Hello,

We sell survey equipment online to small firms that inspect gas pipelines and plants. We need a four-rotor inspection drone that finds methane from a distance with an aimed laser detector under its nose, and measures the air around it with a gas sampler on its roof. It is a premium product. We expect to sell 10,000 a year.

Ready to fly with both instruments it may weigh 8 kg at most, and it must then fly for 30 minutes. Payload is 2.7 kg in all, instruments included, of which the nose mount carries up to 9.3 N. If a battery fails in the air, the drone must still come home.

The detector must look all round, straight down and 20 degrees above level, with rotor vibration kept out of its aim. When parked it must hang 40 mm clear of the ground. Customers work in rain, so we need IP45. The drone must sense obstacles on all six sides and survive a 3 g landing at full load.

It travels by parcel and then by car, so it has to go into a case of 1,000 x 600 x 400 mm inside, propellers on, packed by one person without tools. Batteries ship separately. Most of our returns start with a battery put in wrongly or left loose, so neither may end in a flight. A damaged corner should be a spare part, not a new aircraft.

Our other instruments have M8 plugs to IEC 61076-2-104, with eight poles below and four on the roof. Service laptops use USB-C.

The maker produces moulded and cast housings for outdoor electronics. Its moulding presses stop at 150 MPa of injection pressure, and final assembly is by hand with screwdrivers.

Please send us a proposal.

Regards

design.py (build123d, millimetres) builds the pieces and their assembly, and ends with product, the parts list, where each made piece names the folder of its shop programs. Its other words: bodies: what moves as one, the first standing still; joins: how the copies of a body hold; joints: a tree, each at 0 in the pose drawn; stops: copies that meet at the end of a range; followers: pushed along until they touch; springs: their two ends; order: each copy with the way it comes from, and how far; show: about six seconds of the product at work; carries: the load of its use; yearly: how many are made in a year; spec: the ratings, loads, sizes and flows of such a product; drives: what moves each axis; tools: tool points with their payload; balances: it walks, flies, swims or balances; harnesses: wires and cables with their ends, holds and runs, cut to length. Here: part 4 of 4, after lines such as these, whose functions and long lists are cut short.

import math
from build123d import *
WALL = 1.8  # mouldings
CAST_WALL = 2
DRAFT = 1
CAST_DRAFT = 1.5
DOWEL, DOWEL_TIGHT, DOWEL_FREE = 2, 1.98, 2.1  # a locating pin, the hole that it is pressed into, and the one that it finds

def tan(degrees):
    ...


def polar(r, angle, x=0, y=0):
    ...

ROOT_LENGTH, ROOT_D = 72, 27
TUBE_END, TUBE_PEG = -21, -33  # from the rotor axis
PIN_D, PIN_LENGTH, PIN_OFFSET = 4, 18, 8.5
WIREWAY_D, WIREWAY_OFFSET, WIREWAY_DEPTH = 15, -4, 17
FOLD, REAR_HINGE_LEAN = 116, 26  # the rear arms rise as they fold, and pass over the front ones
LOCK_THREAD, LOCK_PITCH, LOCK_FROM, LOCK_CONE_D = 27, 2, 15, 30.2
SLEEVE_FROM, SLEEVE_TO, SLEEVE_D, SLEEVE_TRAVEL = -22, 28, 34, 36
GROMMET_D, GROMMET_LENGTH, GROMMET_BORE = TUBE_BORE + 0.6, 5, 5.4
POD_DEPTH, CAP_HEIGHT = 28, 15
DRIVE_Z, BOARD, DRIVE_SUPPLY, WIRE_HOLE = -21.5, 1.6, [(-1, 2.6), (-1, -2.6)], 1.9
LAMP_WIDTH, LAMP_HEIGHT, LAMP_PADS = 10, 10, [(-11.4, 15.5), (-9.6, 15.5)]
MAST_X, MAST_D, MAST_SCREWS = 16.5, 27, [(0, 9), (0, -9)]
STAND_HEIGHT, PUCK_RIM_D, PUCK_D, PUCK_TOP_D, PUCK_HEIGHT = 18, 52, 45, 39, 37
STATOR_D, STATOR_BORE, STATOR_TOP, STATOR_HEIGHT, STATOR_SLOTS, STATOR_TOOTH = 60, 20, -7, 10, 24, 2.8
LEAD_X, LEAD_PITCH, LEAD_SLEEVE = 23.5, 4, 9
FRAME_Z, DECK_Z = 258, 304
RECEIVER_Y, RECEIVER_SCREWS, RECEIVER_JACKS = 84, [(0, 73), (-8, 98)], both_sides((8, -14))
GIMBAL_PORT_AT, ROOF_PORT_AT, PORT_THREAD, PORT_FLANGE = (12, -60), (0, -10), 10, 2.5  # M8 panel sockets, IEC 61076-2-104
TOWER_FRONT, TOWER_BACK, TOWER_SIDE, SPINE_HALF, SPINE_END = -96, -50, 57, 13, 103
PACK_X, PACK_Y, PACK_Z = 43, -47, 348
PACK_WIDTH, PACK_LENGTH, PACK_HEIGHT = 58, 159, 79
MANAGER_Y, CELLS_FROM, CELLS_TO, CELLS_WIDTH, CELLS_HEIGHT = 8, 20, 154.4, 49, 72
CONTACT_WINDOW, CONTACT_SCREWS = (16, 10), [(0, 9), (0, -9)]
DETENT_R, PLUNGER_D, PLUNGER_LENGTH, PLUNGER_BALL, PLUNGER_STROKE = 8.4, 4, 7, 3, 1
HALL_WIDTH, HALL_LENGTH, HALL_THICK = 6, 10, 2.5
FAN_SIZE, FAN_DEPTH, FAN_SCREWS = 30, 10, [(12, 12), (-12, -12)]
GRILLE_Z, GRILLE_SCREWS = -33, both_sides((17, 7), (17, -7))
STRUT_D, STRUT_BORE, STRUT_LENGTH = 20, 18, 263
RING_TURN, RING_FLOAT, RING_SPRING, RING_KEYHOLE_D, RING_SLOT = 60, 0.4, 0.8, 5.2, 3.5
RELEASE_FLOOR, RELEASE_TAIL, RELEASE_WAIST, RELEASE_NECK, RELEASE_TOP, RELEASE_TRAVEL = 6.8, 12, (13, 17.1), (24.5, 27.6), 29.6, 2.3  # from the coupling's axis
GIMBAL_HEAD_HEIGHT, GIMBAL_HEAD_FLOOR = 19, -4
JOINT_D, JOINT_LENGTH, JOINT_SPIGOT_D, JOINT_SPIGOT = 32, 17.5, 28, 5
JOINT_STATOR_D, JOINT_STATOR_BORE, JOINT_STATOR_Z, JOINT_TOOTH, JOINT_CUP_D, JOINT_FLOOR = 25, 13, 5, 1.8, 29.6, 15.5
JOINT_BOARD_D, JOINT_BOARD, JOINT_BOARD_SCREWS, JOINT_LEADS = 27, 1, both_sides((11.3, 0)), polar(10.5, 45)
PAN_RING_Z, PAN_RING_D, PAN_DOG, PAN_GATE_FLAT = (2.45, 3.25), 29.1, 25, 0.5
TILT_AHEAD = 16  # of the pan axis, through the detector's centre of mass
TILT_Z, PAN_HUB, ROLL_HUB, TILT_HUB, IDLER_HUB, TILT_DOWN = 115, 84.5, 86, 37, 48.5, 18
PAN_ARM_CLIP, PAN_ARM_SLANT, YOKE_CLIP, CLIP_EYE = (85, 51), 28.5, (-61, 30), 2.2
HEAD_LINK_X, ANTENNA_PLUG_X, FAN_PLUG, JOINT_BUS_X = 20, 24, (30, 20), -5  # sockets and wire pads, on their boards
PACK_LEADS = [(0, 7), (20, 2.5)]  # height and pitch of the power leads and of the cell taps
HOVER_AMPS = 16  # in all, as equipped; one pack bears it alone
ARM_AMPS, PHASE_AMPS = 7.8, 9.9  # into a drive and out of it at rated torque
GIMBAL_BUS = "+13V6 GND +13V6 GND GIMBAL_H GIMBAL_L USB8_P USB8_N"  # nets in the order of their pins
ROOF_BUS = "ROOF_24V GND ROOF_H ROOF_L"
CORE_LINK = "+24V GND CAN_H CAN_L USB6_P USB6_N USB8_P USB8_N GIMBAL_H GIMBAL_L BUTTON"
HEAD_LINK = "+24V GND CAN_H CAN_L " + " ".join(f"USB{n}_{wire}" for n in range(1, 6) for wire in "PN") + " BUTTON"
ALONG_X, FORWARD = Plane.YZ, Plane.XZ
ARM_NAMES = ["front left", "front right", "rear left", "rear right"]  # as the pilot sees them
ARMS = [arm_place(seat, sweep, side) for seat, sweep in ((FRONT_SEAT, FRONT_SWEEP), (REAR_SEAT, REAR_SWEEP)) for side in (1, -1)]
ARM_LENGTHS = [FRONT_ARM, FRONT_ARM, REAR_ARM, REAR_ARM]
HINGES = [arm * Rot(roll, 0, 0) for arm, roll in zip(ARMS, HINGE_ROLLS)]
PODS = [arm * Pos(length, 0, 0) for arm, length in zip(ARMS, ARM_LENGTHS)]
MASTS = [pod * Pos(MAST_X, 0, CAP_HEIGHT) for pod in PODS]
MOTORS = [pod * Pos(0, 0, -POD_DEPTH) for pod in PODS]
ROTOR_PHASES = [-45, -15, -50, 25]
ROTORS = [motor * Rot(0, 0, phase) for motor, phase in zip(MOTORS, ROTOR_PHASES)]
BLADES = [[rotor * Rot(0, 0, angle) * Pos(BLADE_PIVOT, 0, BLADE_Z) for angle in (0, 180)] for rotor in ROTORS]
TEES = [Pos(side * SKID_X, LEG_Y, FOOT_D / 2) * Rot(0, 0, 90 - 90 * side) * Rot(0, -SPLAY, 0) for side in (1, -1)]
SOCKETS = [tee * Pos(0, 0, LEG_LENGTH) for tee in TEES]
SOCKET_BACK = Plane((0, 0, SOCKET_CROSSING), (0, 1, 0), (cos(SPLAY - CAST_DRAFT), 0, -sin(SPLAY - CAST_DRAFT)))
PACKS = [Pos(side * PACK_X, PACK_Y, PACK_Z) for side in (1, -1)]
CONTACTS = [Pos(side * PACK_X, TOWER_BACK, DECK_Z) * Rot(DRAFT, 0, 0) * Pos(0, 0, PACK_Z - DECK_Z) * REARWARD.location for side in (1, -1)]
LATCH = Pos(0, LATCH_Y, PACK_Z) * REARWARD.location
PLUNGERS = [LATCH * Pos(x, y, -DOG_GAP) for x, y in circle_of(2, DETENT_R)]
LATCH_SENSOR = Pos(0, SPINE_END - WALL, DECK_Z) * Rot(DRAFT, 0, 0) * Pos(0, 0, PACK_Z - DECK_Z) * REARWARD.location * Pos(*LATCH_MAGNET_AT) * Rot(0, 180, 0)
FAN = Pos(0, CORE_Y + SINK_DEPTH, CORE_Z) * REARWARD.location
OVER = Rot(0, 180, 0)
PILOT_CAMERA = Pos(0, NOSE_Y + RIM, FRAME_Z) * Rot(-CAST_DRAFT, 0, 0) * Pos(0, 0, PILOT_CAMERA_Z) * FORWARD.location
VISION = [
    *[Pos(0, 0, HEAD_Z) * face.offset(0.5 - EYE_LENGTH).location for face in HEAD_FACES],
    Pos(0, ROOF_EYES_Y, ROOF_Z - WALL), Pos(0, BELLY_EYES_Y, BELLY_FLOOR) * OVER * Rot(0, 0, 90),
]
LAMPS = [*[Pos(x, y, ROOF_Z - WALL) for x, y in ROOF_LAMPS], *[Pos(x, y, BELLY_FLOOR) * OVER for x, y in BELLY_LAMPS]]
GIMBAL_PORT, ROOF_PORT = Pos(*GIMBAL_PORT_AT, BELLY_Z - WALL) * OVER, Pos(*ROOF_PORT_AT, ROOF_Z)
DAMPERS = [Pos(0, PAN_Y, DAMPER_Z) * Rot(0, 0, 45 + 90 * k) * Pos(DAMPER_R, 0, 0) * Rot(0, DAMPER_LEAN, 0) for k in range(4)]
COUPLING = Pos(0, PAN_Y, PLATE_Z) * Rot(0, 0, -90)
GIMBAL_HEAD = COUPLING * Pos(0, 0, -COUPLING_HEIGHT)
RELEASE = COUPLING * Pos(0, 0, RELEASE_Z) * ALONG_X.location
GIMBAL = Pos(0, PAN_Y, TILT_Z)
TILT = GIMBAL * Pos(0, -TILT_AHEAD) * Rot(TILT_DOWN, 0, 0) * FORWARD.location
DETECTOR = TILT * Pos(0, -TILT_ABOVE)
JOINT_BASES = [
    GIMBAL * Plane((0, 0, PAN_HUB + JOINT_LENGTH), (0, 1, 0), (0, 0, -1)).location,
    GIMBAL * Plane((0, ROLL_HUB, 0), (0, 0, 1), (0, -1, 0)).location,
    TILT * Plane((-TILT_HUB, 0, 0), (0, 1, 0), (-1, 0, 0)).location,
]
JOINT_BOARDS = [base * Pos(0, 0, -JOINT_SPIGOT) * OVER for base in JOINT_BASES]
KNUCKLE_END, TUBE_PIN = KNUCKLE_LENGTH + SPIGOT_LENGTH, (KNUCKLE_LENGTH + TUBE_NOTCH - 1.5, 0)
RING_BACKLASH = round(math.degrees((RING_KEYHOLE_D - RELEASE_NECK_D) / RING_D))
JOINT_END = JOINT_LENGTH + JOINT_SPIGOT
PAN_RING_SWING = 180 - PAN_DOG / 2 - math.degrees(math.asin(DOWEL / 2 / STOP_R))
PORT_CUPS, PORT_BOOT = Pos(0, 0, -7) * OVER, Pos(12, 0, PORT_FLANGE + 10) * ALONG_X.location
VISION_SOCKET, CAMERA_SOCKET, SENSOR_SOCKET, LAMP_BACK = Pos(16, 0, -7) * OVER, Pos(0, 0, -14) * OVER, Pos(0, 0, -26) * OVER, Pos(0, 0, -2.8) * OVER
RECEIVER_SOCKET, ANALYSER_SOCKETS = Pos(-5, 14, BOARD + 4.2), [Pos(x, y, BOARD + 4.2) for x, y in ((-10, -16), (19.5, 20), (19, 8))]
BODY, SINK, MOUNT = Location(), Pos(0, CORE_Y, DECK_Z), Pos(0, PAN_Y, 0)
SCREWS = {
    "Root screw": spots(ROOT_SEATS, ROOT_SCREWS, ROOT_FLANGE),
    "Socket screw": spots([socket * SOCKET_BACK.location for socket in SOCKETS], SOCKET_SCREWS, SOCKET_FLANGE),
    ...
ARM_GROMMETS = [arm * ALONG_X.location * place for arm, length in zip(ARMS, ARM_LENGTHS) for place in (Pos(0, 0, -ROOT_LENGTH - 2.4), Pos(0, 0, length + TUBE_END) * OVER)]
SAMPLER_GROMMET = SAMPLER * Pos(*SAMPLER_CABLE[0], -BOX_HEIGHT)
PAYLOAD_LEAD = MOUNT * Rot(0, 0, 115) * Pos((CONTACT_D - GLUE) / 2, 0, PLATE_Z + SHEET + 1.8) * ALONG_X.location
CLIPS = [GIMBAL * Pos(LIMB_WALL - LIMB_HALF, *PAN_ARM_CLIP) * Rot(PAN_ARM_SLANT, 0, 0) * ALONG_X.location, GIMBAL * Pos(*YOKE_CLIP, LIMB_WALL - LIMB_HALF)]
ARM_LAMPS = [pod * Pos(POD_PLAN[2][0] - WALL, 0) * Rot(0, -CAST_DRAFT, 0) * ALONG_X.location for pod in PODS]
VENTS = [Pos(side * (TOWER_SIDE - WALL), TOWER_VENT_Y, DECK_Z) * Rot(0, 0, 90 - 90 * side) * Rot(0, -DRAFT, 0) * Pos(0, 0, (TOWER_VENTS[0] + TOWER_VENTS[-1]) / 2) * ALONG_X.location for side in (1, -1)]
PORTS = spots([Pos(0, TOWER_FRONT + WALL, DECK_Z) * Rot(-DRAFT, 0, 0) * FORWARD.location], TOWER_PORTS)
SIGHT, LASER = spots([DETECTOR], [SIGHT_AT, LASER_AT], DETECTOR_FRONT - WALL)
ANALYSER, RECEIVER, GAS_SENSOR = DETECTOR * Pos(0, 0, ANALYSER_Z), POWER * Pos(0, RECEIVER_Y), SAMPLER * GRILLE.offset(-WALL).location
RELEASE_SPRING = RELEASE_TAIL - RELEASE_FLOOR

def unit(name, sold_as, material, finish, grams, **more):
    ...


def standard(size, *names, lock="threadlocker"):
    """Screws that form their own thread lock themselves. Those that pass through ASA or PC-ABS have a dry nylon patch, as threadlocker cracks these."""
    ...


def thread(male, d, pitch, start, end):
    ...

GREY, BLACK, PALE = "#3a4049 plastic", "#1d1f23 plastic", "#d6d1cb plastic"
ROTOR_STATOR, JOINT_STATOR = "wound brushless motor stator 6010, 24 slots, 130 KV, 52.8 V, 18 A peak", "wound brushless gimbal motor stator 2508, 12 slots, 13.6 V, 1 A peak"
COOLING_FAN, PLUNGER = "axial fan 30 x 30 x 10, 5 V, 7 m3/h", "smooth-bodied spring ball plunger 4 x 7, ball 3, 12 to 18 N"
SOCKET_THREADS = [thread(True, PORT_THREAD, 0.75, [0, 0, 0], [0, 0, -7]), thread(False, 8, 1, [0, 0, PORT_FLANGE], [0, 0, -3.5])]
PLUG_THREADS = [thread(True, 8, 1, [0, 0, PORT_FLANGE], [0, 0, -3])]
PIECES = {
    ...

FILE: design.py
    **unit("Magnet ring", "NdFeB rotor magnet ring N45SH, 28 poles, 63 x 60.6 x 11", "NdFeB", "nickel", 17),
    **unit("Joint stator", JOINT_STATOR, "electrical steel", "steel", 12), **unit("Joint winding", JOINT_STATOR, "copper", "copper", 6),
    **unit("Joint magnet", "NdFeB rotor magnet ring in a steel sleeve, 14 poles, 29.5 x 25.5 x 8", "NdFeB", "nickel", 10),
    **unit("Encoder magnet", "diametral ring magnet 9 x 6 x 2.5", "NdFeB", "nickel", 0.7),
    **unit("Joint bearing outer", "ball bearing MR106ZZ, 6 x 10 x 3", "stainless steel", "stainless steel", 0.5),
    **unit("Joint bearing inner", "ball bearing MR106ZZ, 6 x 10 x 3", "stainless steel", "stainless steel", 0.3),
    "Motor bearing outer": {"bought": "BEARING 696"}, "Motor bearing inner": {"bought": "BEARING 696"},
    **unit("Preload washer", "wave spring washer 6.1 x 8.8, 0.5 fitted, 0.9 free", "spring steel", "steel", 0.05),
    **unit("Ring spring", "wave spring washer 32 x 38, 0.8 fitted, 2.2 free, 50 N/mm", "stainless spring steel", "stainless steel", 0.8),
    **unit("Plunger body", PLUNGER, "stainless steel", "stainless steel", 0.35), **unit("Plunger ball", PLUNGER, "stainless steel", "stainless steel", 0.11),
    **unit("Latch magnet", "NdFeB rod magnet N45, 3 x 5, magnetised along its axis", "NdFeB", "nickel", 0.27),
    **unit("Latch sensor", "potted Hall switch module 6 x 10 x 2.5 with leads, 3.3 V, either pole, on at 3 mT, off at 1.5 mT, open drain", "epoxy", BLACK, 0.3),
    **unit("Pack bumper", "self-adhesive rubber bumper 6.4 x 4.5, 40 Shore A", "rubber", "black rubber", 0.14),
    **unit("Lanyard", "stainless wire rope loop 0.8 x 100, with crimp sleeve", "stainless steel", "blackened steel", 0.4, flexible=True),
    **unit("Roof socket", "M8 panel socket, 4 poles, sealed IP67, M10 x 0.75", "nickel-plated brass", "blackened steel", 4, threads=SOCKET_THREADS),
    **unit("Belly socket", "M8 panel socket, 8 poles, sealed IP67, M10 x 0.75", "nickel-plated brass", "blackened steel", 4, threads=SOCKET_THREADS),
    **unit("Socket nut", "panel nut M10 x 0.75, 13 across flats", "brass", "nickel", 1.4, threads=[thread(False, PORT_THREAD, 0.75, [0, 0, -WALL], [0, 0, -WALL - 2.5])]),
    **unit("Sampler plug", "M8 angled cable plug, 4 poles", "TPU and brass", BLACK, 4, threads=PLUG_THREADS),
    **unit("Gimbal plug", "M8 angled cable plug, 8 poles", "TPU and brass", BLACK, 4, threads=PLUG_THREADS),
    **unit("Blade spring", "wave spring washer 5.3 x 10, 0.5 fitted, 1.3 free, 50 N/mm", "spring steel", "blackened steel", 0.1),
    **unit("Circlip", "shaft circlip DIN 471 6 x 0.7, groove 5.7 x 0.8", "spring steel", "blackened steel", 0.1, flexible=True),
    **unit("Joint shim", "bearing shim ring 6 x 7.5 x 0.3", "stainless steel", "stainless steel", 0.04),
    **unit("Hinge bush", "flanged friction bush 4 x 5.5 x 4, flange 9.5, lined tolerance ring, 0.5 N m on its pin", "stainless spring steel", "blackened steel", 0.4),
    **unit("Blade washer", "ptfe washer M5, 5.3 x 10 x 1", "ptfe", "white plastic", 0.12),
    **unit("Blade screw", "shoulder screw 5 x 16, M4, 12.9, with threadlocker", "alloy steel 12.9", "blackened steel", 4.7, threads=[thread(True, 4, 0.7, [0, 0, -2], [0, 0, -8])]),
    **unit("Latch screw", "shoulder screw 4 x 6, M3, 12.9, with threadlocker", "alloy steel 12.9", "blackened steel", 1.7, threads=[thread(True, 3, 0.5, [0, 0, -1.5], [0, 0, -7])]),
    **unit("Thumb screw", "knurled thumb screw M3 x 10, low, head 12 x 2.5, with nylon patch", "stainless steel 303", "blackened steel", 2.7, threads=[thread(True, 3, 0.5, [0, 0, 0], [0, 0, -10])]),
    **unit("Cell stack", "lithium polymer battery cell stack 12S, 45.6 V (52.8 V full), 5935 mAh, 274 Wh, with thermistor and heater film", "lithium polymer cells", "aluminium", 1210),
    **unit("Battery manager", "battery protection board (BMS) 12S, 60 A peak, with 30 A slow fuse, balancer, precharged output switch, push-button input, gauge, thermistor input and blade socket", "FR4", "green plastic", 32),
    **unit("Battery contact", "floating blade battery connector, 5 poles, 60 V, 60 A", "PBT and plated copper", BLACK, 12, threads=[thread(False, 2, 0.4, [x, y, -WALL], [x, y, -WALL - 6]) for x, y in CONTACT_SCREWS]),
    **unit("Vision module", "stereo depth camera module with infrared range sensor, 65 mm base, USB, 5 V 1 W", "aluminium and glass", "#08090b plastic", 20),
    **unit("Camera", "camera module 16 x 16 with M12 lens, USB, 5 V 0.8 W", "plastic and glass", "#08090b plastic", 8),
    **unit("Lamp module", "LED lamp module 16 mm with driver, white, 5 V 1 W", "aluminium", "white plastic", 1.5),
    **unit("Arm lamp", "LED lamp module 10 x 8, green, 10 V 0.4 W", "aluminium", "white plastic", 0.4),
    **unit("Vent mesh", "self-adhesive water-repellent vent mesh 24 x 56 x 0.3", "PET", BLACK, 0.2),
    **unit("Port membrane", "self-adhesive pressure vent membrane 7 x 0.3", "PET", BLACK, 0.01),
    **unit("Satellite receiver", "dual-antenna RTK satellite receiver module 26 x 36, 5 V 1 W", "FR4", "green plastic", 10),
    **unit("Processor pad", "thermal pad 15 x 15 x 1.5, 6 W/mK", "silicone", "#7fa3c9 plastic", 0.9),
    **unit("Drive pad", "thermal pad 8 x 5.5 x 1.5, 6 W/mK", "silicone", "#7fa3c9 plastic", 0.17),
    **unit("Fan frame", COOLING_FAN, "pbt, glass-filled", "black plastic", 5.2), **unit("Fan rotor", COOLING_FAN, "pbt, glass-filled", "dark grey plastic", 3.6),
    **unit("Radio antenna", "sleeve dipole antenna 2.4 and 5.8 GHz, 9 x 54", "brass and PTFE", "brass", 5),
    **unit("Satellite antenna", "active helix satellite antenna L1/L2, 36 x 30", "FR4 and copper", "copper", 14),
    **unit("Board damper", "silicone damping grommet with spacer sleeve, for a 4 mm hole", "silicone", "blue rubber", 0.15),
    **unit("Wire bush", "silicone cable grommet, 5 mm hole, 2.2 mm bore, 1 mm panel", "silicone", "black rubber", 0.04),
    **unit("Cable grommet", "rubber cable grommet, 8 mm hole, 2.2 mm bore, 1.8 mm panel", "rubber", "black rubber", 0.3),
    **unit("Cable clip", "self-adhesive cable clip for 2.4 mm, 3.8 x 5", "PA66", BLACK, 0.05),
    **unit("Release spring", "compression spring 0.35 x 4.2 x 8 free, 5.5 coils, 0.65 N/mm", "stainless steel", "stainless steel", 0.05),
    **unit("Payload socket", "spring contact connector, round 12 mm, 8 poles, 2 A, with potted side lead", "PBT and gold-plated brass", BLACK, 2.4),
    **unit("Payload plug", "contact pad connector, round 12 mm, 8 poles, 2 A", "PBT and gold-plated brass", BLACK, 1.1),
    **unit("Objective", "plano-convex lens 53 mm, f 80 mm, dense flint, coated for 1653 nm", "glass", "#58a884 paint", 37),  # the green is its coating's sheen
    **unit("Laser", "tunable diode laser module 1653 nm with collimator, cooler and thermistor, 8 x 22, 10 mW", "brass", "blackened steel", 7),
    **unit("Analyser", "laser methane analyser module with 3 mm photodiode, laser temperature control and inertial sensor, CAN, USB passed through, 13.6 V 2 W", "FR4 and aluminium", "green plastic", 26),
    **unit("Gas sensor", "infrared methane sensor module with pump, 24 V 2 W", "aluminium and plastic", "#55585c plastic", 70, threads=[thread(False, 3, 0.5, [x, y, 0], [x, y, -8]) for x, y in GRILLE_SCREWS]),
    "Insert": {"bought": "INSERT M3x6"}, "Hinge pin": {"bought": "ISO2338 4x18"}, "Leg pin": {"bought": "ISO2338 3x28"}, "Latch washer": {"bought": "ISO7089 M4"},
    **{name: {"bought": f"ISO2338 {DOWEL}x{length}"} for name, length in (("Coupling dowel", 10), ("Root dowel", 6), ("Tube pin", 3), ("Strut pin", STRUT_D), ("Pan pin", 4), ("Stop pin", 6))},
    **standard("ISO4762 M3x8", "Root screw", "Socket screw"), **standard("ISO4762 M2.5x8", "Pod screw"), **standard("ISO4762 M2.5x16", "Fan screw"), **standard("ISO7380 M3x10", "Hub screw"),
    **standard("ISO7380 M3x8", "Sink screw", "Motor screw", "Bracket screw", "Shell screw"), **standard("ISO7380 M2.5x6", "Board screw", "Coupling screw"),
    **standard("ISO7045 M2x6", "Contact screw", "Drive screw"), **standard("ISO7045 M2x5", "Core screw"), **standard("ISO7045 M1.6x4", "Joint board screw"),
    **standard("ISO7380 M3x8", "Grille screw", lock="nylon patch"), **standard("ISO7045 M2x6", "Belly screw", "Stator screw", "Rotor screw", lock="nylon patch"),
    **standard("TAPPING 2.9x9.5", "Tray screw", "Box screw"), **standard("TAPPING 2.2x9.5", "Flight screw", "Lid screw"),
    **standard("TAPPING 2.2x6.5", "Roof screw", "Mast screw", "Yoke screw"),
}


# Bodies, joins and joints


def point(place, x=0, y=0, z=0):
    return list((place * Pos(x, y, z)).position)


def way(place, x=0, y=0, z=1):
    return list((Vector(point(place, x, y, z)) - place.position).normalized())


def nth(k, *names):
    """The copies of these pieces that belong to limb k, one each."""
    return [f"{name}-{k + 1}" for name in names]


def share(name, k, count):
    """The count copies of a piece that belong to limb k."""
    return [f"{name}-{k * count + n + 1}" for n in range(count)]


TUBES = ["Front tube-1", "Front tube-2", "Rear tube-1", "Rear tube-2"]
BLADE_COPIES = [share("Blade CW", 0, 2), share("Blade CCW", 0, 2), share("Blade CCW", 1, 2), share("Blade CW", 1, 2)]
SPIN = [-1, 1, 1, -1]  # seen from above
BLADE_SWING = (-129, 141)  # back to the hub plate, ahead to the shaft
UNLOCKED = 360 * SLEEVE_TRAVEL / LOCK_PITCH
bodies = {"frame": ["Frame-1"]}
# Inserts are knurled and set with heat, hinge bushes are sold oversize for their bore, and the pack shells are welded by ultrasound at
# a bead on their tongue: all are drawn at their fitted size
# The frame body also takes what comes off by hand for transport (legs, gimbal, sampler), and the mount that floats on its dampers
joins = [
    ["Belly gasket-1", "Belly cover-1", "glue"], ["Camera-1", "Frame-1", "glue"], ["Insert-5", "Body shell-1", "press"],
    ["Processor pad-1", "Heat sink-1", "glue"], ["Deck gasket-1", "Frame-1", "glue"], ["Neck gasket-1", "Body shell-1", "glue"],
    *[[copy, "Body shell-1", "glue"] for copy in share("Plunger body", 0, 2)], ["Lanyard-1", "Damper-2", "tie"], ["Lanyard-2", "Damper-4", "tie"],
    ["Latch magnet-1", "Battery latch-1", "glue"], ["Latch sensor-1", "Body shell-1", "glue"],
    ["Power button-1", "Roof cover-1", "press"], ["Port cap-1", "Roof cover-1", "press"],
    *[[copy, "Body shell-1", "glue"] for copy in share("Vent mesh", 0, 2) + share("Port membrane", 0, 2) + share("Pack bumper", 0, 4) + share("Contact seal", 0, 2)],
    *[[f"Insert-{n}", "Roof cover-1", "press"] for n in range(1, 5)],
    *[[f"Vision module-{n + 1}", cover, "glue"] for n, cover in enumerate(["Head tray-1"] * 4 + ["Roof cover-1", "Belly cover-1"])],
    *[[f"Beacon lens-{n + 1}", cover, "glue"] for n, cover in enumerate(["Roof cover-1"] * 2 + ["Belly cover-1"] * 2)],
    *[[*nth(k, "Lamp module", "Beacon lens"), "glue"] for k in range(4)],
    ["Coupling dowel-1", "Coupling base-1", "press"], ["Payload socket-1", "Coupling base-1", "glue"], ["Payload plug-1", "Gimbal head-1", "glue"],
    *[[optic, "Lens cone-1", "glue"] for optic in ("Objective-1", "Laser-1", "Analyser-1")],
    ["Lens cone-1", "Detector front-1", "glue"], ["Camera-2", "Detector front-1", "glue"], ["Balance weight-1", "Detector back-1", "glue"],
    ["Cable clip-1", "Pan arm right-1", "glue"], ["Cable clip-2", "Yoke bottom-1", "glue"],
    ["Joint bearing inner-7", "Tilt pivot-1", "glue"], ["Joint bearing outer-7", "Bearing carrier-1", "glue"],
]
for k in range(2):
    joins += [
        [*nth(k, "Leg pin", "Leg socket"), "press"], [*nth(k, "Strut pin", "Leg plug"), "press"], *[[*nth(k, *pair), "glue"] for pair in (("Strut", "Leg plug"), ("Strut", "Skid tee"), ("Skid", "Skid tee"))],
        *[[foot, *nth(k, "Skid"), "press"] for foot in share("Skid foot", k, 2)],
    ]
joints, stops, drives = [], [], []


def stowed(k):
    """Sleeve off, and the blades laid together."""
    name = ARM_NAMES[k]
    return {f"{name} lock": UNLOCKED, f"{name} rotor": -90 - ROTOR_PHASES[k], f"{name} blade 1": 90, f"{name} blade 2": -90}


for k, name in enumerate(ARM_NAMES):
    bodies[f"{name} arm"] = [
        *nth(k, "Arm knuckle", "Tube pin", "Motor pod", "Lead grommet", "Pod cap", "Drive board", "Lamp lens", "Arm lamp", "Motor base", "Stator core", "Stator winding"), TUBES[k], share("Arm grommet", k, 2)[1],
        *(nth(k, "Radio post", "Radio antenna") if k < 2 else nth(k - 2, "Puck stand", "Puck dome", "Satellite antenna")),
        *[copy for piece, count in (("Hinge bush", 2), ("Drive pad", 3), ("Motor bearing outer", 2), ("Motor screw", 4), ("Drive screw", 3), ("Pod screw", 4), ("Mast screw", 2)) for copy in share(piece, k, count)],
    ]
    bodies[f"{name} sleeve"] = nth(k, "Lock sleeve")
    bodies[f"{name} bell"] = [
        *nth(k, "Motor bell", "Flux ring", "Magnet ring", "Motor shaft", "Preload washer", "Circlip", "Propeller hub", "Hub plate"),
        *share("Motor bearing inner", k, 2), *share("Hub screw", k, 2), *share("Blade screw", k, 2), *share("Blade spring", k, 2), *share("Blade washer", k, 4),
    ]
    joins += [
        [*nth(k, "Hinge pin", "Arm root"), "press"], [TUBES[k], *nth(k, "Arm knuckle"), "glue"], [TUBES[k], *nth(k, "Motor pod"), "glue"],
        *[[*nth(k, *pair), "press"] for pair in (("Root dowel", "Arm root"), ("Tube pin", "Arm knuckle"), ("Lead grommet", "Motor pod"))],
        *[[bush, *nth(k, "Arm knuckle"), "press"] for bush in share("Hinge bush", k, 2)],
        *[[grommet, seat, "press"] for grommet, seat in zip(share("Arm grommet", k, 2), (*nth(k, "Arm root"), TUBES[k]))],
        *[[heat_pad, *nth(k, "Motor pod"), "glue"] for heat_pad in share("Drive pad", k, 3)],
        *[[outer, *nth(k, "Motor base"), "glue"] for outer in share("Motor bearing outer", k, 2)],
        [share("Motor bearing inner", k, 2)[1], *nth(k, "Motor shaft"), "press"],  # only a push fit: its balls hold it against the wave washer
        [*nth(k, "Lamp lens", "Pod cap"), "glue"], [*nth(k, "Stator core", "Motor base"), "glue"], [*nth(k, "Magnet ring", "Flux ring"), "glue"],
        [*nth(k, "Arm lamp", "Lamp lens"), "glue"], [*nth(k, "Flux ring", "Motor bell"), "glue"], [*nth(k, "Motor shaft", "Motor bell"), "press"],
        *([[*nth(k, "Radio antenna", "Radio post"), "glue"]] if k < 2 else [[*nth(k - 2, piece, "Puck stand"), "glue"] for piece in ("Satellite antenna", "Puck dome")]),
    ]
    rear_first = {**stowed(k + 2), f"{ARM_NAMES[k + 2]} fold": FOLD} if k < 2 else {}
    joints += [
        {"name": f"{name} fold", "type": "hinge", "on": "frame", "moves": f"{name} arm", "at": point(HINGES[k], 0, PIN_OFFSET), "axis": way(HINGES[k]), "range": [0, FOLD],
         "after": {**rear_first, **stowed(k)}, "holds_by": nth(k, "Lock sleeve", "Arm root")},
        # the sleeve leaves its thread after four turns and slides the rest of the way
        {"name": f"{name} lock", "type": "screw", "on": f"{name} arm", "moves": f"{name} sleeve", "at": point(ARMS[k]), "axis": way(ARMS[k], 1, 0, 0), "pitch": LOCK_PITCH, "range": [0, UNLOCKED], "comes_out": True},
        {"name": f"{name} rotor", "type": "hinge", "on": f"{name} arm", "moves": f"{name} bell", "at": point(MOTORS[k], 0, 0, -10), "axis": way(MOTORS[k])},
    ]
    stops += [{"joint": f"{name} fold", "at": angle, "between": nth(k, "Arm knuckle", "Arm root")} for angle in (0, FOLD)]
    # 130 rpm/V is 0.073 N m/A: 9.9 A without end lift 28 N at 3,600 rpm, 18 A for seconds 50 N at 4,800 rpm; hovering at 9 kg takes 22 N
    drives += [{"joint": f"{name} rotor", "by": nth(k, "Stator core", "Magnet ring"), "rated": 0.72, "peak": 1.3, "speed": 4800 * 6}]
    for n, blade in enumerate(BLADE_COPIES[k]):
        bodies[f"{name} blade {n + 1}"] = [blade]
        joints += [{"name": f"{name} blade {n + 1}", "type": "hinge", "on": f"{name} bell", "moves": f"{name} blade {n + 1}", "at": point(BLADES[k][n]), "axis": way(MOTORS[k]),
                    "range": sorted(SPIN[k] * angle for angle in BLADE_SWING), "holds_by": [share("Blade washer", 2 * k + n, 2)[1], blade]}]

for k, name in enumerate(("left battery", "right battery")):
    lower, upper, cells, manager = nth(k, "Battery shell", "Battery cover", "Cell stack", "Battery manager")
    foam = [copy for piece in ("Side pad", "End pad", "Edge pad") for copy in share(piece, k, 2)]
    bodies[name] = [lower, upper, cells, manager, *foam]
    joins += [[lower, upper, "weld"], [manager, lower, "glue"], [foam[-1], lower, "glue"], *[[copy, cells, "glue"] for copy in foam]]
    joints += [{"name": name, "type": "slide", "on": "frame", "moves": name, "at": point(PACKS[k]), "axis": [0, 1, 0], "range": [0, PACK_LENGTH], "comes_out": True, "after": {"battery latch": 90}}]

stators = [[*nth(k, "Joint base", "Joint stator", "Joint winding", "Joint board"), *share("Joint bearing outer", k, 2), *share("Joint board screw", k, 2), *share("Stator screw", k, 2)] for k in range(3)]
rotors = [[*nth(k, "Joint rotor", "Stop collar", "Joint shaft", "Joint magnet", "Joint shim", "Encoder magnet"), *nth(k + 4, "Circlip"), *share("Joint bearing inner", k, 2), *share("Rotor screw", k, 2)] for k in range(3)]
bodies |= {
    "latch": ["Battery latch-1", "Latch magnet-1"], "fan": ["Fan rotor-1"], "ring": ["Coupling ring-1"], "button": ["Release button-1"],
    "ball 1": ["Plunger ball-1"], "ball 2": ["Plunger ball-2"], "pan ring": ["Pan ring-1"],
    "pan arm": ["Pan arm left-1", "Pan arm right-1", "Cable clip-1", "Wire bush-2", *rotors[0], *stators[1], *share("Stop pin", 0, 2)],
    "yoke": ["Yoke top-1", "Yoke bottom-1", "Cable clip-2", "Bearing carrier-1", "Joint bearing outer-7", *share("Yoke screw", 0, 2), *share("Rotor screw", 3, 2), *rotors[1], *rotors[2]],
    "detector": ["Detector front-1", "Detector back-1", "Tilt pivot-1", "Joint bearing inner-7", "Objective-1", "Camera-2", "Laser-1", "Analyser-1", "Lens cone-1", "Balance weight-1", *share("Stop pin", 1, 2), *share("Stator screw", 3, 2), *stators[2]],
}
for k, name in enumerate(("pan", "roll", "tilt")):
    joins += [
        [*nth(k, "Joint stator", "Joint base"), "glue"], [*nth(k, "Joint magnet", "Joint rotor"), "glue"],
        [*nth(k, "Joint shaft", "Joint rotor"), "press"], [*nth(k, "Encoder magnet", "Joint shaft"), "glue"],
        *[[outer, *nth(k, "Joint base"), "glue"] for outer in share("Joint bearing outer", k, 2)],
        *[[inner, *nth(k, "Joint shaft"), "glue"] for inner in share("Joint bearing inner", k, 2)],
    ]
    # 0.11 N m/A and 13 ohms: 2.7 W of heat at the rated torque, and 1 A at full voltage
    drives += [{"joint": name, "by": nth(k, "Joint stator", "Joint magnet"), "rated": 0.05, "peak": 0.11, "speed": 90}]
joints += [
    {"name": "pan", "type": "hinge", "on": "frame", "moves": "pan arm", "at": point(JOINT_BASES[0]), "axis": [0, 0, 1], "range": [-320, 320]},
    {"name": "roll", "type": "hinge", "on": "pan arm", "moves": "yoke", "at": point(JOINT_BASES[1]), "axis": [0, -1, 0], "range": [-90, 60]},
    {"name": "tilt", "type": "hinge", "on": "yoke", "moves": "detector", "at": point(TILT), "axis": [-1, 0, 0], "range": [TILT_DOWN - 120, TILT_DOWN + 30]},
    {"name": "battery latch", "type": "hinge", "on": "frame", "moves": "latch", "at": point(LATCH), "axis": [0, 1, 0], "range": [0, 90], "holds_by": ["Plunger ball-1", "Battery latch-1"]},
    *[{"name": f"detent {k}", "type": "slide", "on": "frame", "moves": f"ball {k}", "at": point(place), "axis": [0, -1, 0], "range": [0, PLUNGER_STROKE]} for k, place in enumerate(PLUNGERS, 1)],
    {"name": "pan ring", "type": "hinge", "on": "frame", "moves": "pan ring", "at": point(JOINT_BASES[0], 0, 0, PAN_RING_Z[0]), "axis": [0, 0, 1], "range": [-PAN_RING_SWING, PAN_RING_SWING]},
    {"name": "fan", "type": "hinge", "on": "frame", "moves": "fan", "at": point(FAN), "axis": [0, 1, 0]},
    {"name": "release", "type": "slide", "on": "frame", "moves": "button", "at": point(RELEASE, 0, 0, RELEASE_WAIST[1]), "axis": [0, 1, 0], "range": [0, RELEASE_TRAVEL]},
    {"name": "payload ring", "type": "hinge", "on": "frame", "moves": "ring", "at": point(COUPLING), "axis": [0, 0, 1], "range": [-RING_BACKLASH, RING_TURN],
     "after": {"release": RELEASE_TRAVEL}, "holds_by": ["Release button-1", "Coupling ring-1"]},
]
stops += [{"joint": "battery latch", "at": angle, "between": ["Battery latch-1", "Body shell-1"]} for angle in (0, 90)]
stops += [{"joint": "release", "at": at, "between": ["Release button-1", "Coupling dowel-1"]} for at in (0, RELEASE_TRAVEL)]
stops += [{"joint": "payload ring", "at": angle, "between": ["Coupling ring-1", "Release button-1"]} for angle in (-RING_BACKLASH, RING_TURN)]
stops += [{"joint": "pan ring", "at": angle, "between": ["Pan ring-1", "Pan pin-1"]} for angle in (-PAN_RING_SWING, PAN_RING_SWING)]
followers = [
    {"joint": "pan ring", "between": ["Pan ring-1", "Stop collar-1"], "pushed": True},
    *[{"joint": f"detent {k}", "between": [f"Plunger ball-{k}", "Battery latch-1"], "toward": -1} for k in (1, 2)],
]


# Order of assembly

UP, DOWN, OUT, IN, AFT, AHEAD = (0, 0, 1), (0, 0, -1), (1, 0, 0), (-1, 0, 0), (0, 1, 0), (0, -1, 0)


def put(copies, side=None, travel=40, place=BODY):
    """A step; side is the way the copies come from, in the place's own axes."""
    return {"put": [copies] if isinstance(copies, str) else copies, **({"from": way(place, *side), "travel": travel} if side else {})}


def drive_in(name, k=0, count=None, travel=25):
    count = count or len(SCREWS[name])
    return put(share(name, k, count), UP, travel, SCREWS[name][k * count])


def group(name, steps, *way_in):
    return [{"group": name, "steps": steps}, put("@" + name, *way_in)]


def motor_steps(k):
    motor = MOTORS[k]
    bell = [put(nth(k, "Motor bell")), *[put(nth(k, piece), UP, 45, motor) for piece in ("Motor shaft", "Flux ring", "Magnet ring")]]
    return [
        put(nth(k, "Motor base")),
        *[put(nth(2 * k + n, "Motor bearing outer", "Motor bearing inner"), side, 25, motor) for n, side in enumerate((DOWN, UP))],
        put(nth(k, "Stator core", "Stator winding"), DOWN, 30, motor), *group(f"bell {k + 1}", bell, DOWN, 45, motor),
        put(nth(k, "Preload washer"), UP, 15, motor), put(nth(k, "Circlip"), UP, 15, motor),
    ]


def arm_steps(k):
    arm, hinge = ARMS[k], HINGES[k]
    knuckle = [put(nth(k, "Arm knuckle")), *[put(bush, side, 20, hinge) for bush, side in zip(share("Hinge bush", k, 2), (UP, DOWN))], put(nth(k, "Tube pin"), UP, 10, hinge), put(TUBES[k], OUT, 50, arm)]
    pod = [
        put(nth(k, "Motor pod")), put(nth(k, "Lead grommet"), UP, 40, arm), *group(f"motor {k + 1}", motor_steps(k), DOWN, 30, arm), drive_in("Motor screw", k, 4),
        put(share("Drive pad", k, 3), UP, 40, arm), put(nth(k, "Drive board"), UP, 40, arm), drive_in("Drive screw", k, 3),
    ]
    inner, outer = share("Arm grommet", k, 2)
    return [
        *group(f"root {k + 1}", [put(nth(k, "Arm root")), put([inner, *nth(k, "Root dowel")], IN, 20, arm)], OUT, 30, arm), drive_in("Root screw", k, 4, ROOT_LENGTH + 20),
        *group(f"knuckle {k + 1}", knuckle, OUT, 30, arm), put(nth(k, "Hinge pin"), UP, 30, hinge),
        put(nth(k, "Lock sleeve"), OUT, ARM_LENGTHS[k] + 10, arm), put(outer, OUT, 20, arm), *group(f"pod {k + 1}", pod, DOWN, 40, arm),
    ]


def cap_steps(k):
    arm = ARMS[k]
    mast = [put(nth(k, "Radio post")), put(nth(k, "Radio antenna"), DOWN, 80, arm)] if k < 2 else [
        put(nth(k - 2, "Puck stand")), put(nth(k - 2, "Satellite antenna"), UP, 20, arm), put(nth(k - 2, "Puck dome"), UP, 45, arm)]
    lamp = [put(nth(k, "Lamp lens")), put(nth(k, "Arm lamp"), DOWN, 10, ARM_LAMPS[k])]
    cap = [put(nth(k, "Pod cap")), *group(f"lamp {k + 1}", lamp, DOWN, 20, arm * Rot(0, -CAST_DRAFT, 0)), *group(f"mast {k + 1}", mast, UP, 20, arm), drive_in("Mast screw", k, 2)]
    return [*group(f"cap {k + 1}", cap, UP, 40, arm), drive_in("Pod screw", k, 4)]


def propeller_steps(k):
    rotor, washers = ROTORS[k], share("Blade washer", k, 4)
    layers = [washers[::2], BLADE_COPIES[k], washers[1::2], nth(k, "Hub plate"), share("Blade spring", k, 2)]
    propeller = [put(nth(k, "Propeller hub")), *[put(layer, DOWN, 35, rotor) for layer in layers], drive_in("Blade screw", k, 2)]
    return [*group(f"propeller {k + 1}", propeller, DOWN, 40, rotor), drive_in("Hub screw", k, 2)]

def leg_steps(k):
    tee = TEES[k]
    socket = [put(nth(k, "Leg socket")), put(nth(k, "Leg pin"), AFT, 45, tee)]
    strut = [put(nth(k, "Leg plug")), put(nth(k, "Strut pin"), AFT, 30, tee), put(nth(k, "Strut"), DOWN, 45, tee)]
    skid = [put(nth(k, "Skid tee")), put(nth(k, "Skid"), AFT, 200, tee), *[put(foot, side, 40, tee) for foot, side in zip(share("Skid foot", k, 2), (AFT, AHEAD))]]
    return [
        *group(f"socket {k + 1}", socket, UP, 40, SOCKETS[k] * SOCKET_BACK.location), drive_in("Socket screw", k, 4),
        *group(f"strut {k + 1}", strut, DOWN, 45, tee), put(nth(k, "Leg lock"), DOWN, STRUT_LENGTH + 10, tee), *group(f"skid {k + 1}", skid, DOWN, 45, tee),
    ]


def joint_steps(k):
    base = JOINT_BASES[k]
    rotor = [put(nth(k, "Joint rotor")), *[put(copy, DOWN, 30, base) for copy in nth(k, "Joint shaft", "Joint magnet", "Stop collar")]]
    return [
        put(nth(k, "Joint base")), *[put(copies, UP, 20, base) for copies in ([share("Stop pin", k - 1, 2)] if k else ["Pan pin-1", "Pan ring-1"])],
        *[put(nth(2 * k + n, "Joint bearing outer", "Joint bearing inner"), side, 20, base) for n, side in enumerate((DOWN, UP))],
        put(nth(k, "Joint stator", "Joint winding"), UP, 20, base), *group(f"joint rotor {k + 1}", rotor, UP, 30, base),
        *[put(copy, DOWN, 15, base) for copy in (*nth(k, "Joint shim"), *nth(k + 4, "Circlip"), *nth(k, "Encoder magnet", "Joint board"))], drive_in("Joint board screw", k, 2),
        *([put(nth(k, "Wire bush"), DOWN, 15, base)] if k < 2 else []),
    ]


def both_screws(name, k):
    return [drive_in(name, 2 * k + n, 1) for n in (0, 1)]


def battery_steps(k):
    faces = (("Side pad", (OUT, IN)), ("Edge pad", (UP, DOWN)), ("End pad", (AFT, AHEAD)))
    cells = [put(nth(k, "Cell stack")), *[put(copy, side, 10) for piece, sides in faces for copy, side in zip(share(piece, k, 2), sides)]]
    pack = [put(nth(k, "Battery shell")), *group(f"cells {k + 1}", cells, UP, 50), put(nth(k, "Battery manager"), UP, 80), put(nth(k, "Battery cover"), UP, 50)]
    return group(f"battery {k + 1}", pack, AFT, PACK_LENGTH + 20)


bench = [put("Lens cone-1"), put(["Objective-1", "Laser-1"], UP, 30, DETECTOR), put("Analyser-1", DOWN, 20, DETECTOR)]
pivot = [put("Tilt pivot-1"), put(nth(6, "Joint bearing outer", "Joint bearing inner"), OUT, 15), put("Bearing carrier-1", OUT, 15)]
detector = [
    put("Detector front-1"), put("Camera-2", DOWN, 60, DETECTOR), *group("bench", bench, DOWN, 60, DETECTOR),
    *group("tilt joint", joint_steps(2), DOWN, 70, DETECTOR), *group("pivot", pivot, DOWN, 70, DETECTOR),
    *group("detector back", [put("Detector back-1"), put("Balance weight-1", UP, 55, DETECTOR)], DOWN, 55, DETECTOR), *both_screws("Stator screw", 2), *both_screws("Stator screw", 3),
]
yoke = [
    put("Yoke bottom-1"), put("Cable clip-2", UP, 20), *group("detector", detector, UP, 90), *group("roll joint", joint_steps(1), UP, 60), put("Yoke top-1", UP, 70),
    *[step for k in (1, 2, 3) for step in both_screws("Rotor screw", k)], drive_in("Yoke screw"),
]
gimbal = [
    *group("yoke", yoke), *group("pan arm", [put("Pan arm right-1"), put("Cable clip-1", OUT, 20)], IN, 90),
    *group("pan joint", joint_steps(0), OUT, 60), put("Pan arm left-1", OUT, 90),
    *both_screws("Stator screw", 1), *both_screws("Rotor screw", 0),
    *group("gimbal head", [put("Gimbal head-1"), put("Payload plug-1", UP, 15)], UP, 45), *both_screws("Stator screw", 0),
]
coupling = [
    put("Coupling base-1"), put("Payload socket-1", UP, 20), put("Ring spring-1", UP, 20), *group("gimbal", gimbal, DOWN, 40),
    {**put("Coupling ring-1", UP, 30), "turn": {"at": point(COUPLING), "axis": [0, 0, 1], "angle": RING_TURN}},
    put("Release spring-1", AHEAD, 25), put("Release button-1", AHEAD, 20), put("Coupling dowel-1", UP, 20), put("Damper plate-1", UP, 60), drive_in("Coupling screw"),
]
core = [
    put("Heat sink-1"), put("Processor pad-1", AHEAD, 20), put("Core board-1", AHEAD, 20), drive_in("Core screw"),
    put(["Fan frame-1", "Fan rotor-1"], AFT, 20), drive_in("Fan screw"),
]
shell = [
    put("Body shell-1"), put(["Insert-5", *share("Plunger body", 0, 2), *share("Plunger ball", 0, 2), *share("Pack bumper", 0, 4)], AFT, 15), put("Neck gasket-1", UP, 10),
    *[{"put": [copy], "path": [[5 * v for v in way(place, *DOWN)], [0, 0, -85]]} for copy, place in zip([*share("Vent mesh", 0, 2), *share("Port membrane", 0, 2), "Latch sensor-1"], [*VENTS, *PORTS, LATCH_SENSOR * OVER])],
    {"put": share("Battery contact", 0, 2), "path": [[0, -13, -13 * tan(DRAFT)], [0, 0, -70]]}, drive_in("Contact screw"),
    put(share("Contact seal", 0, 2), UP, 15, CONTACTS[0]),
]
roof = [
    put("Roof cover-1"), put(share("Insert", 0, 4), UP, 15), put("Roof socket-1", UP, 20), put("Socket nut-1", DOWN, 20), put("Port cap-1", UP, 20),
    *[put(copies, DOWN, 30) for copies in ("Vision module-5", "Power button-1", share("Beacon lens", 0, 2), share("Lamp module", 0, 2))],
]
belly = [put("Belly cover-1"), put("Belly socket-1", DOWN, 20), *[put(copies, UP, 25) for copies in ("Belly gasket-1", "Socket nut-2", "Vision module-6", share("Beacon lens", 1, 2), share("Lamp module", 1, 2))]]
sampler = [put("Sampler bracket-1"), put("Sampler box-1", UP, 20), put("Cable grommet-1", UP, 60), drive_in("Box screw"), put("Gas sensor-1", AFT, 60, GAS_SENSOR), drive_in("Grille screw")]
order = [
    put("Frame-1"), {"put": ["Camera-1"], "path": [[0, 8, -8 * tan(CAST_DRAFT)], [0, 0, -40]]},
    *group("core", core, UP, 30), drive_in("Sink screw"), put("Power board-1", DOWN, 60), put("Satellite receiver-1", DOWN, 60), drive_in("Board screw"),
    *[step for k in range(4) for step in arm_steps(k) + cap_steps(k)],
    put("Deck gasket-1", UP, 90), *group("shell", shell, UP, 100), drive_in("Shell screw"), put("Head tray-1", UP, 30), drive_in("Tray screw"),
    *group("flight board", [put("Flight board-1"), put(share("Board damper", 0, 4), UP, 10)], UP, 30), drive_in("Flight screw"), put(share("Vision module", 0, 4), UP, 30),
    put("Roof gasket-1", UP, 20), *group("roof", roof, UP, 45), drive_in("Roof screw"), *group("belly", belly, DOWN, 45), drive_in("Belly screw"),
    put("Gimbal bracket-1", DOWN, 45), drive_in("Bracket screw"), *[put(nth(k, "Damper"), DOWN, 20, place) for k, place in enumerate(DAMPERS)],
    *group("coupling", coupling, DOWN, 45), {"put": share("Lanyard", 0, 2), "in_place": "threaded"}, put("Gimbal plug-1", DOWN, 20), *leg_steps(0), *leg_steps(1),
    *group("sampler", sampler, UP, 45), drive_in("Thumb screw"), put("Sampler plug-1", UP, 20), put("Sampler lid-1", UP, 20), drive_in("Lid screw"),
    *[step for k in range(4) for step in propeller_steps(k)], *battery_steps(0), *battery_steps(1),
    *group("latch", [put("Battery latch-1"), put("Latch magnet-1", AHEAD, 15)], AFT, 25), *[put(copy, AFT, 25) for copy in ("Latch washer-1", "Latch screw-1")],
]


# Wiring
#
# Rails   VBAT, 52.8 V, 31 A, and 71 A for seconds: shared by the two packs, each through its fused management board and a two-way switch;
#         a 12 A slow fuse to each arm. Braking current returns to the cells, and a 54 V suppressor clips what is left
#         24 V, 1.5 A and 13.6 V, 2 A (3.3 A for two seconds): converters on the power board, each with slow fuses before and behind
#         roof port, 24 V: its own 0.25 A quick fuse on the flight board
#         5 V, 2 A: one converter each on the power, core and flight boards; 10 V and 3.3 V: made where they are used
# Buses   CAN, 500 kbit/s: flight, core, power and drive boards, inside the airframe only
#         GIMBAL: core board, joint boards and analyser, beside the sighting camera's USB pair; ROOF: flight board and gas sensor. Every data pair is twisted
# Loads   rotor motors, 18 A peak: drive boards, by "motor" from "arm"; they sense position from the windings, and brake electrically
#         gimbal motors, 1 A peak, and their Hall encoders: joint boards, by "Gimbal port" and "Gimbal lead", then "Pan feed", "Roll feed" and "Tilt feed"
#         laser and sighting camera: analyser, by "Laser" and "Sight" from "Analyser"
#         vision modules, lamps and gas sensor: flight board, and power board for the belly, each by a harness of its name
#         arm lamps: drive boards, by "lamp"
#         pilot camera, fan and radio antennas: core board; satellite antennas: receiver, by the coax in "arm"
# Switch  each pack switches its own output. The roof button grounds their BUTTON inputs by "Head link", "Core link" and "battery gauge", with no board powered
# Stop    there is no stop button: a stick command, or silence on the CAN bus, stops the drives
#         the rotors start only while the battery latch's Hall switch grounds LATCH on the power board, by "Latch sensor"; a broken wire reads as open

RED, EARTH, YELLOW, GREEN, WHITE = "red", "black", "yellow", "green", "white"


def on_board(board, ref, **more):
    return {"board": board, "ref": ref, **more}


def on_unit(copy, by, place, **more):
    """An end at the place's origin; the wires leave along its z."""
    return {"on": copy, "by": by, "at": point(place), "out": way(place), "row": way(place, *OUT), **more}


def held(place, at, along, **how):
    return {"at": point(place, *at), "along": way(place, *along), **how}


def led(place, *points):
    return [point(place, *at) for at in points]


def loom(name, after, a, b, run, nets, amps, size="AWG30 PTFE", cover=None, holds=None):
    """Wires from pin to like pin; the nets of the first two carry the current."""
    colours = [RED, EARTH, YELLOW, GREEN, *[WHITE, "blue"] * 6]
    wires = [[net, f"a.{k}", f"b.{k}", f"{size} {colour}", amps if net in (*nets.split()[:2], "W") else 0.02] for k, (net, colour) in enumerate(zip(nets.split(), colours), 1)]
    return {"name": name, "after": after, "ends": {"a": a, "b": b}, "holds": holds or {}, "runs": [{"via": ["a", *run, "b"], **({"cover": cover} if cover else {})}], "wires": wires}


def usb(n):
    return f"+5V GND USB{n}_P USB{n}_N"


def arm_harness(k):
    """Power pair, CAN and coax; what the fold pays out lies as a loose coil in the tube."""
    arm, pod, side, number = ARMS[k], PODS[k], (1, -1)[k % 2], k + 1
    inner, outer = share("Arm grommet", k, 2)
    first, last = KNUCKLE_END, ARM_LENGTHS[k] + TUBE_END - 30
    coil = [(first + (last - first) * n / 12, *polar(6.3, 180 + 75 * n)) for n in range(13)]
    if k < 2:
        radio = on_board("Core board-1", f"J{5 + k}", exit=[-side, 0, 0])
        to_supply, to_bus, to_radio = 39, 70, [145, [side * 15, -87, DECK_Z], [side * 26, -72, 282]]
        antenna = on_unit(f"Radio antenna-{number}", "lead", MASTS[k] * Pos(0, 0, 14) * OVER)
    else:
        radio = on_unit("Satellite receiver-1", "U.FL", RECEIVER * Pos(*RECEIVER_JACKS[side > 0], BOARD + 1.2), exit=[side, 0, 0], row=list(AFT))
        to_supply, to_bus, to_radio = 30, 55, [28]
        antenna = on_unit(f"Satellite antenna-{k - 1}", "lead", MASTS[k] * Pos(0, 0, STAND_HEIGHT) * OVER)
    return {
        "name": f"{ARM_NAMES[k].capitalize()} arm", "after": f"@pod {number}",
        "ends": {
            "supply": on_board("Power board-1", f"J{5 + k}", fitted_in_place=True), "bus": on_board("Power board-1", f"J{9 + k}", fitted_in_place=True, keyed="by label"), "radio": radio,
            "drive": on_board(f"Drive board-{number}", "J1"), "node": on_board(f"Drive board-{number}", "J3", fitted_in_place=True), "antenna": antenna,
        },
        "holds": {
            "root": held(ARM_GROMMETS[2 * k], (0, 0, GROMMET_LENGTH / 2), UP, by=inner), "tip": held(ARM_GROMMETS[2 * k + 1], (0, 0, GROMMET_LENGTH / 2), DOWN, by=outer),
            "body": held(arm, (-ROOT_LENGTH - 14, 0, 0), OUT), "pod": held(pod, (TUBE_END + 6, 0, 0), OUT),
        },
        "runs": [
            ["supply", to_supply, "body"], ["bus", to_bus, "body"], ["radio", *to_radio, "body"], ["body", 14.1, "root"],
            ["root", ARM_LENGTHS[k] + 90, *led(HINGES[k], (-20, WIREWAY_OFFSET, 0), (20, WIREWAY_OFFSET, 0), *coil), "tip"],
            ["tip", 8.5, "pod"], ["pod", 26, "drive"], ["pod", 16, "node"],
            ["pod", 128, *led(pod, (0, 9, -2), (19, 15, -5), (28, 0, -7), (18, -15, -8), (6, -10, -7), (11, -1, 0), (MAST_X, 0, CAP_HEIGHT)), "antenna"],
        ],
        "wires": [
            [f"ARM{number}>VBAT", "supply.2", "drive.1", "AWG16 silicone red", ARM_AMPS], ["GND", "supply.1", "drive.2", "AWG16 silicone black", ARM_AMPS],
            *[[net, f"bus.{n}", f"node.{n}", f"AWG28 PTFE {colour}", 0.02] for n, net, colour in ((1, "CAN_H", YELLOW), (2, "GND", EARTH), (3, "CAN_L", GREEN))],
        ],
        "cables": [{"kind": "coax", "d": 1.13, "from": "radio", "to": "antenna"}],
    }


harnesses = [arm_harness(k) for k in range(4)]
for k, (name, motor) in enumerate(zip(ARM_NAMES, MOTORS), 1):
    leads = on_unit(f"Stator winding-{k}", "lead", motor * Pos(LEAD_X, 0, STATOR_TOP + LEAD_SLEEVE) * Rot(0, 0, 90), pitch=LEAD_PITCH)
    harnesses.append(loom(f"{name.capitalize()} motor", f"Drive board-{k}", leads, on_board(f"Drive board-{k}", "J2", out=way(motor, *DOWN)), [5.1], "U V W", PHASE_AMPS, "AWG20 silicone"))
    lamp = on_unit(f"Arm lamp-{k}", "lead", ARM_LAMPS[k - 1] * Pos(0, LAMP_HEIGHT / 2) * LAMP_BACK)
    harnesses.append(loom(f"{name.capitalize()} lamp", f"@pod {k}", lamp, on_board(f"Drive board-{k}", "J4", out=way(motor)), [96, *led(PODS[k - 1], (20, -10, 7), (4, -14, 7), (-9, -6, 8), (-11, 10, 5))], "+10V LAMP", 0.04))

for k, (name, side, pack, contact) in enumerate(zip(("Left", "Right"), (1, -1), PACKS, CONTACTS), 1):
    cups = contact * Pos(0, -12, -WALL - 4) * Rot(90, 0, 0)
    gauge = on_unit(f"Battery contact-{k}", "solder", contact * Pos(0, -9, -WALL - 8) * OVER, pitch=2, after=f"Battery contact-{k}")
    tabs, taps = [on_unit(f"Cell stack-{k}", "weld", pack * Pos(0, CELLS_FROM, z) * FORWARD.location, pitch=pitch) for z, pitch in PACK_LEADS]
    pads, inputs = [on_unit(f"Battery manager-{k}", "solder", pack * Pos(0, MANAGER_Y + BOARD, z) * Rot(-90, 0, 0), pitch=pitch) for z, pitch in PACK_LEADS]
    harnesses += [
        loom(f"{name} pack", f"Battery manager-{k}", tabs, pads, [8.5], "CELLS_PLUS CELLS_MINUS", HOVER_AMPS, "AWG12 silicone"),
        loom(f"{name} cell taps", f"Battery manager-{k}", taps, inputs, [8.5], "HEATER_A HEATER_B NTC_A NTC_B " + " ".join(f"TAP{n}" for n in range(1, 12)), 0.5),
        loom(f"{name} battery feed", "@shell", on_unit(f"Battery contact-{k}", "solder", cups, pitch=7), on_board("Power board-1", f"J{k}"), [52, [side * PACK_X, TOWER_BACK - 6.5, DECK_Z]], "", 0) | {
            "wires": [[f"PACK{k}", "a.2", "b.2", "AWG12 silicone red", HOVER_AMPS], ["GND", "a.1", "b.1", "AWG12 silicone black", HOVER_AMPS]]},
        loom(f"{name} battery gauge", "@shell", gauge, on_board("Power board-1", f"J{k + 2}", keyed="by label"), [100, [side * 40, -65, 330], [side * 37, -58, DECK_Z], [side * 31, -48, 282]], f"SDA{k} SCL{k} BUTTON", 0.02, "AWG28 PTFE"),
        loom(f"{name} roof lamp", "Vision module-4", on_unit(f"Lamp module-{k}", "lead", LAMPS[k - 1] * LAMP_BACK), on_board("Flight board-1", f"J{6 + k}"),
             [85, [side * 30, 34, 406], [side * 44, 50, 406], [side * 42, 64, 402], [side * 38, 54, 399]], "+5V LAMP", 0.2),
        loom(f"{name} belly lamp", "Roof screw-6", on_unit(f"Lamp module-{k + 2}", "lead", LAMPS[k + 1] * LAMP_BACK), on_board("Power board-1", f"J{12 + k}"),
             [95, [side * 30, 0, 264], [side * 47, 0, 268], [side * 47, 24, 274]], "+5V LAMP", 0.2),
    ]

VISION_RUNS = [[60], [22], [55], [22], [125, [-30, -16, 411], [-16, -38, 411]], [140, [0, -26, 270], [-14, -10, 274], [-10, 12, 274]]]
for n, (place, run) in enumerate(zip(VISION, VISION_RUNS), 1):
    board, after = (on_board("Flight board-1", f"J{n + 1}", keyed="by label"), "Vision module-4") if n < 6 else (on_board("Power board-1", "J17"), "Roof screw-6")
    harnesses.append(loom(f"Vision {n}", after, on_unit(f"Vision module-{n}", "JST SH 4", place * VISION_SOCKET, keyed="by label"), board, run, usb(n), 0.2, cover="twisted"))

JOINT_WIRE = "AWG30 PTFE flex"  # fine-stranded, for the runs that the gimbal twists
OVER_BOARD, SHAFT_MOUTH = (JOINT_BUS_X / 2, 0, 5), (0, 0, -JOINT_END - JOINT_SPIGOT)
BUSHES = [held(place, (0, 0, JOINT_BOARD / 2), DOWN, by=f"Wire bush-{k}") for k, place in enumerate(JOINT_BOARDS[:2], 1)]
PAN_BEND = (0, 4, PAN_HUB - JOINT_SPIGOT - 4.5)  # one easy bend under the shaft lets the pan's twist spread along the arm to the clip
for k, (name, base) in enumerate(zip(("Pan", "Roll", "Tilt"), JOINT_BASES), 1):
    leads = on_unit(f"Joint winding-{k}", "lead", base * Pos(*JOINT_LEADS, JOINT_STATOR_Z - 1.4) * Rot(0, 0, 135) * Rot(180, 0, 0), pitch=1)
    harnesses.append(loom(f"{name} motor", f"Joint board-{k}", leads, on_board(f"Joint board-{k}", "J2", out=way(base)), [8.7], "U V W", 0.5))

SPINE_WALL = Pos(SPINE_HALF - WALL, 0, DECK_Z) * Rot(0, -DRAFT, 0)
SPINE_TAPES = {name: held(SPINE_WALL, (-1, y, 12), AHEAD, by="tape", on="Body shell-1", after="Latch sensor-1") for name, y in (("rear", 75), ("middle", 20), ("front", -35))}
harnesses += [
    loom("Latch sensor", "@shell", on_unit("Latch sensor-1", "lead", LATCH_SENSOR * Pos(0, -HALL_LENGTH / 2, HALL_THICK / 2) * FORWARD.location, pitch=1.3, after="Latch sensor-1"), on_board("Power board-1", "J19"),
         [37, "rear", 56, "middle", 56, "front", 145, [14, -56, 316], [30, -57, 314], [36, -54, DECK_Z], [28, -54, 278], [13, -32, 274]], "+3V3 GND LATCH", 0.02, holds=SPINE_TAPES),
    loom("Core link", "Board screw-1", on_board("Power board-1", "J15"), on_board("Core board-1", "J1"), [55, [7, -87, DECK_Z]], CORE_LINK, 0.8, "AWG28 PTFE", "twisted"),
    loom("Head link", "Flight screw-4", on_board("Core board-1", "J2"), on_board("Flight board-1", "J1"), [50, [HEAD_LINK_X, -82, 396]], HEAD_LINK, 0.45, "AWG28 PTFE", "twisted"),
    loom("Pilot camera", "Board screw-1", on_unit("Camera-1", "JST SH 4", PILOT_CAMERA * Pos(0, 0, -CAST_WALL) * CAMERA_SOCKET), on_board("Core board-1", "J3"),
         [80, [-4, -100, 276], [-8, -87, DECK_Z]], usb(7), 0.16, cover="twisted"),
    loom("Fan", "Fan screw-2", on_unit("Fan frame-1", "lead", FAN * Pos(-FAN_SIZE / 2, 8, FAN_DEPTH / 2) * Rot(0, -90, 0)), on_board("Core board-1", "J4"), [29], "+5V GND", 0.1),
    loom("Receiver", "Board screw-1", on_unit("Satellite receiver-1", "JST GH 5", RECEIVER * RECEIVER_SOCKET), on_board("Power board-1", "J18"), [50], "+5V GND GNSS_TX GNSS_RX PULSE", 0.2, "AWG28 PTFE"),
    loom("Roof port", "Vision module-4", on_unit("Roof socket-1", "solder", ROOF_PORT * PORT_CUPS, pitch=1.5, after="Socket nut-1"), on_board("Flight board-1", "J9"),
         [110, [-4, -30, 405], [-16, -52, 406], [-14, -68, 403]], ROOF_BUS, 0.1, "AWG28 PTFE", "twisted"),
    loom("Gas sensor", "Sampler plug-1", on_unit("Roof socket-1", "M8 4", ROOF_PORT * PORT_BOOT, drawn="Sampler plug-1"), on_unit("Gas sensor-1", "JST SH 4", GAS_SENSOR * SENSOR_SOCKET, fitted_in_place=True),
         [100, [30, -20, 425], [26, -40, 422], [8, -56, 424], "box", 40], ROOF_BUS, 0.1, "AWG28 PTFE", "sleeve", {"box": held(SAMPLER_GROMMET, (0, 0, WALL / 2), UP, by="Cable grommet-1")}),
    loom("Gimbal port", "Roof screw-6", on_unit("Belly socket-1", "solder", GIMBAL_PORT * PORT_CUPS, pitch=1, after="Socket nut-2"), on_board("Power board-1", "J16"),
         [115, [18, -66, 272], [14, -82, 268], [-8, -84, 268], [-14, -72, 280]], GIMBAL_BUS, 0.8, "AWG28 PTFE", "twisted"),
    # a slack loop, which leaves the mount free on its dampers
    loom("Gimbal lead", "Gimbal plug-1", on_unit("Belly socket-1", "M8 8", GIMBAL_PORT * PORT_BOOT, drawn="Gimbal plug-1"), on_unit("Payload socket-1", "lead", PAYLOAD_LEAD, pitch=0.8),
         [90, [-22, -64, 236], [-28, -80, 236], [-17, -93, 245]], GIMBAL_BUS, 0.8, "AWG28 PTFE", "sleeve"),
    loom("Pan feed", "Rotor screw-2", on_unit("Payload plug-1", "lead", GIMBAL_HEAD * Pos(0, 0, GIMBAL_HEAD_FLOOR) * OVER, pitch=0.8), on_board("Joint board-1", "J1"),
         [56, *led(MOUNT, (-7, 3, 229), (-10, -4, 229), (-2, -10.5, 229), (8, -8, 228), (9, -1.5, 226))], GIMBAL_BUS, 0.8),
    loom("Roll feed", "@pan joint", on_board("Joint board-1", "J3"), on_board("Joint board-2", "J1", fitted_in_place=True),
         [13, *led(JOINT_BOARDS[0], OVER_BOARD), "board", 136, *led(JOINT_BOARDS[0], SHAFT_MOUTH), *led(GIMBAL, PAN_BEND, (2, 14, 77), (-3, 40, 78), (-5, 68, 77)),
          "arm", 65, *led(GIMBAL, (-5, 94, 30), (-5, 95, 6))],
         GIMBAL_BUS, 0.55, JOINT_WIRE, holds={"board": BUSHES[0], "arm": held(CLIPS[0], (0, 0, CLIP_EYE), AHEAD, by="Cable clip-1")}),
    loom("Tilt feed", "@roll joint", on_board("Joint board-2", "J3"), on_board("Joint board-3", "J1", fitted_in_place=True, after="Joint board screw-6"),
         [13, *led(JOINT_BOARDS[1], OVER_BOARD), "board", 124, *led(JOINT_BOARDS[1], SHAFT_MOUTH), *led(GIMBAL, (-8, 60, 0), (-42, 62, -3), (-57, 57, -5)),
          "yoke", 85, *led(GIMBAL, (-63, 7 - TILT_AHEAD, 0)), *led(JOINT_BOARDS[2], SHAFT_MOUTH, (0, 0, 0))],
         GIMBAL_BUS, 0.35, JOINT_WIRE, holds={"board": BUSHES[1], "yoke": held(CLIPS[1], (0, 0, CLIP_EYE), AHEAD, by="Cable clip-2")}),
    loom("Analyser", "@tilt joint", on_board("Joint board-3", "J3"), on_unit("Analyser-1", "JST SH 8", ANALYSER * ANALYSER_SOCKETS[0]), [55], GIMBAL_BUS, 0.1),
    loom("Sight", "@bench", on_unit("Camera-2", "JST SH 4", SIGHT * CAMERA_SOCKET, after="Camera-2"), on_unit("Analyser-1", "JST SH 4", ANALYSER * ANALYSER_SOCKETS[1]), [65], usb(8), 0.16, cover="twisted"),
    loom("Laser", "Analyser-1", on_unit("Laser-1", "lead", LASER * Pos(0, 0, -20) * OVER, pitch=1), on_unit("Analyser-1", "JST SH 6", ANALYSER * ANALYSER_SOCKETS[2]),
         [65, *led(DETECTOR, (16, 20, 0))], "COOLER_A COOLER_B LASER_A LASER_K NTC_A NTC_B", 0.4),
]


def flying(seconds, turns, **gimbal_angles):
    return {"move": {**{f"{name} rotor": 360 * turns * spin for name, spin in zip(ARM_NAMES, SPIN)}, "fan": 360 * turns, **gimbal_angles}, "seconds": seconds, "steady": True}


product = {
    "name": "Inspection quadcopter with laser methane detector",
    "yearly": 10000,
    "pieces": PIECES,
    "bodies": bodies,
    "joins": joins,
    "joints": joints,
    "stops": stops,
    "followers": followers,
    "drives": drives,
    "springs": [{"copy": "Release spring-1", "from": ["frame", point(RELEASE, 0, 0, RELEASE_FLOOR)], "to": ["button", point(RELEASE, 0, 0, RELEASE_FLOOR + RELEASE_SPRING)]}],
    # detector and sampler count toward the payload
    "tools": [{"on": "Frame-1", "at": [0, 0, FRAME_Z], "payload_kg": 2.7}],
    "carries": [{"on": ["Gimbal head-1"], "newtons": 9.3}],
    "balances": True,
    "harnesses": harnesses,
    "order": order,
    "show": [flying(1.2, 3), flying(1.2, 7, pan=-85, tilt=-45), flying(2, 14, pan=85, tilt=-72, roll=-25), flying(1.2, 18, pan=0, tilt=20, roll=25), flying(0.8, 21, tilt=0, roll=0)],
    # IP45: gaskets, grommets, sealed sockets and lacquered boards; the bead of non-setting sealant in the seams of pods and detector is not drawn
    # 6,380 g with both packs, and an estimated 530 g for the detector and 300 g for the sampler
    "spec": {"grams": 7210, "volts": 52.8, "ip": 45},
}
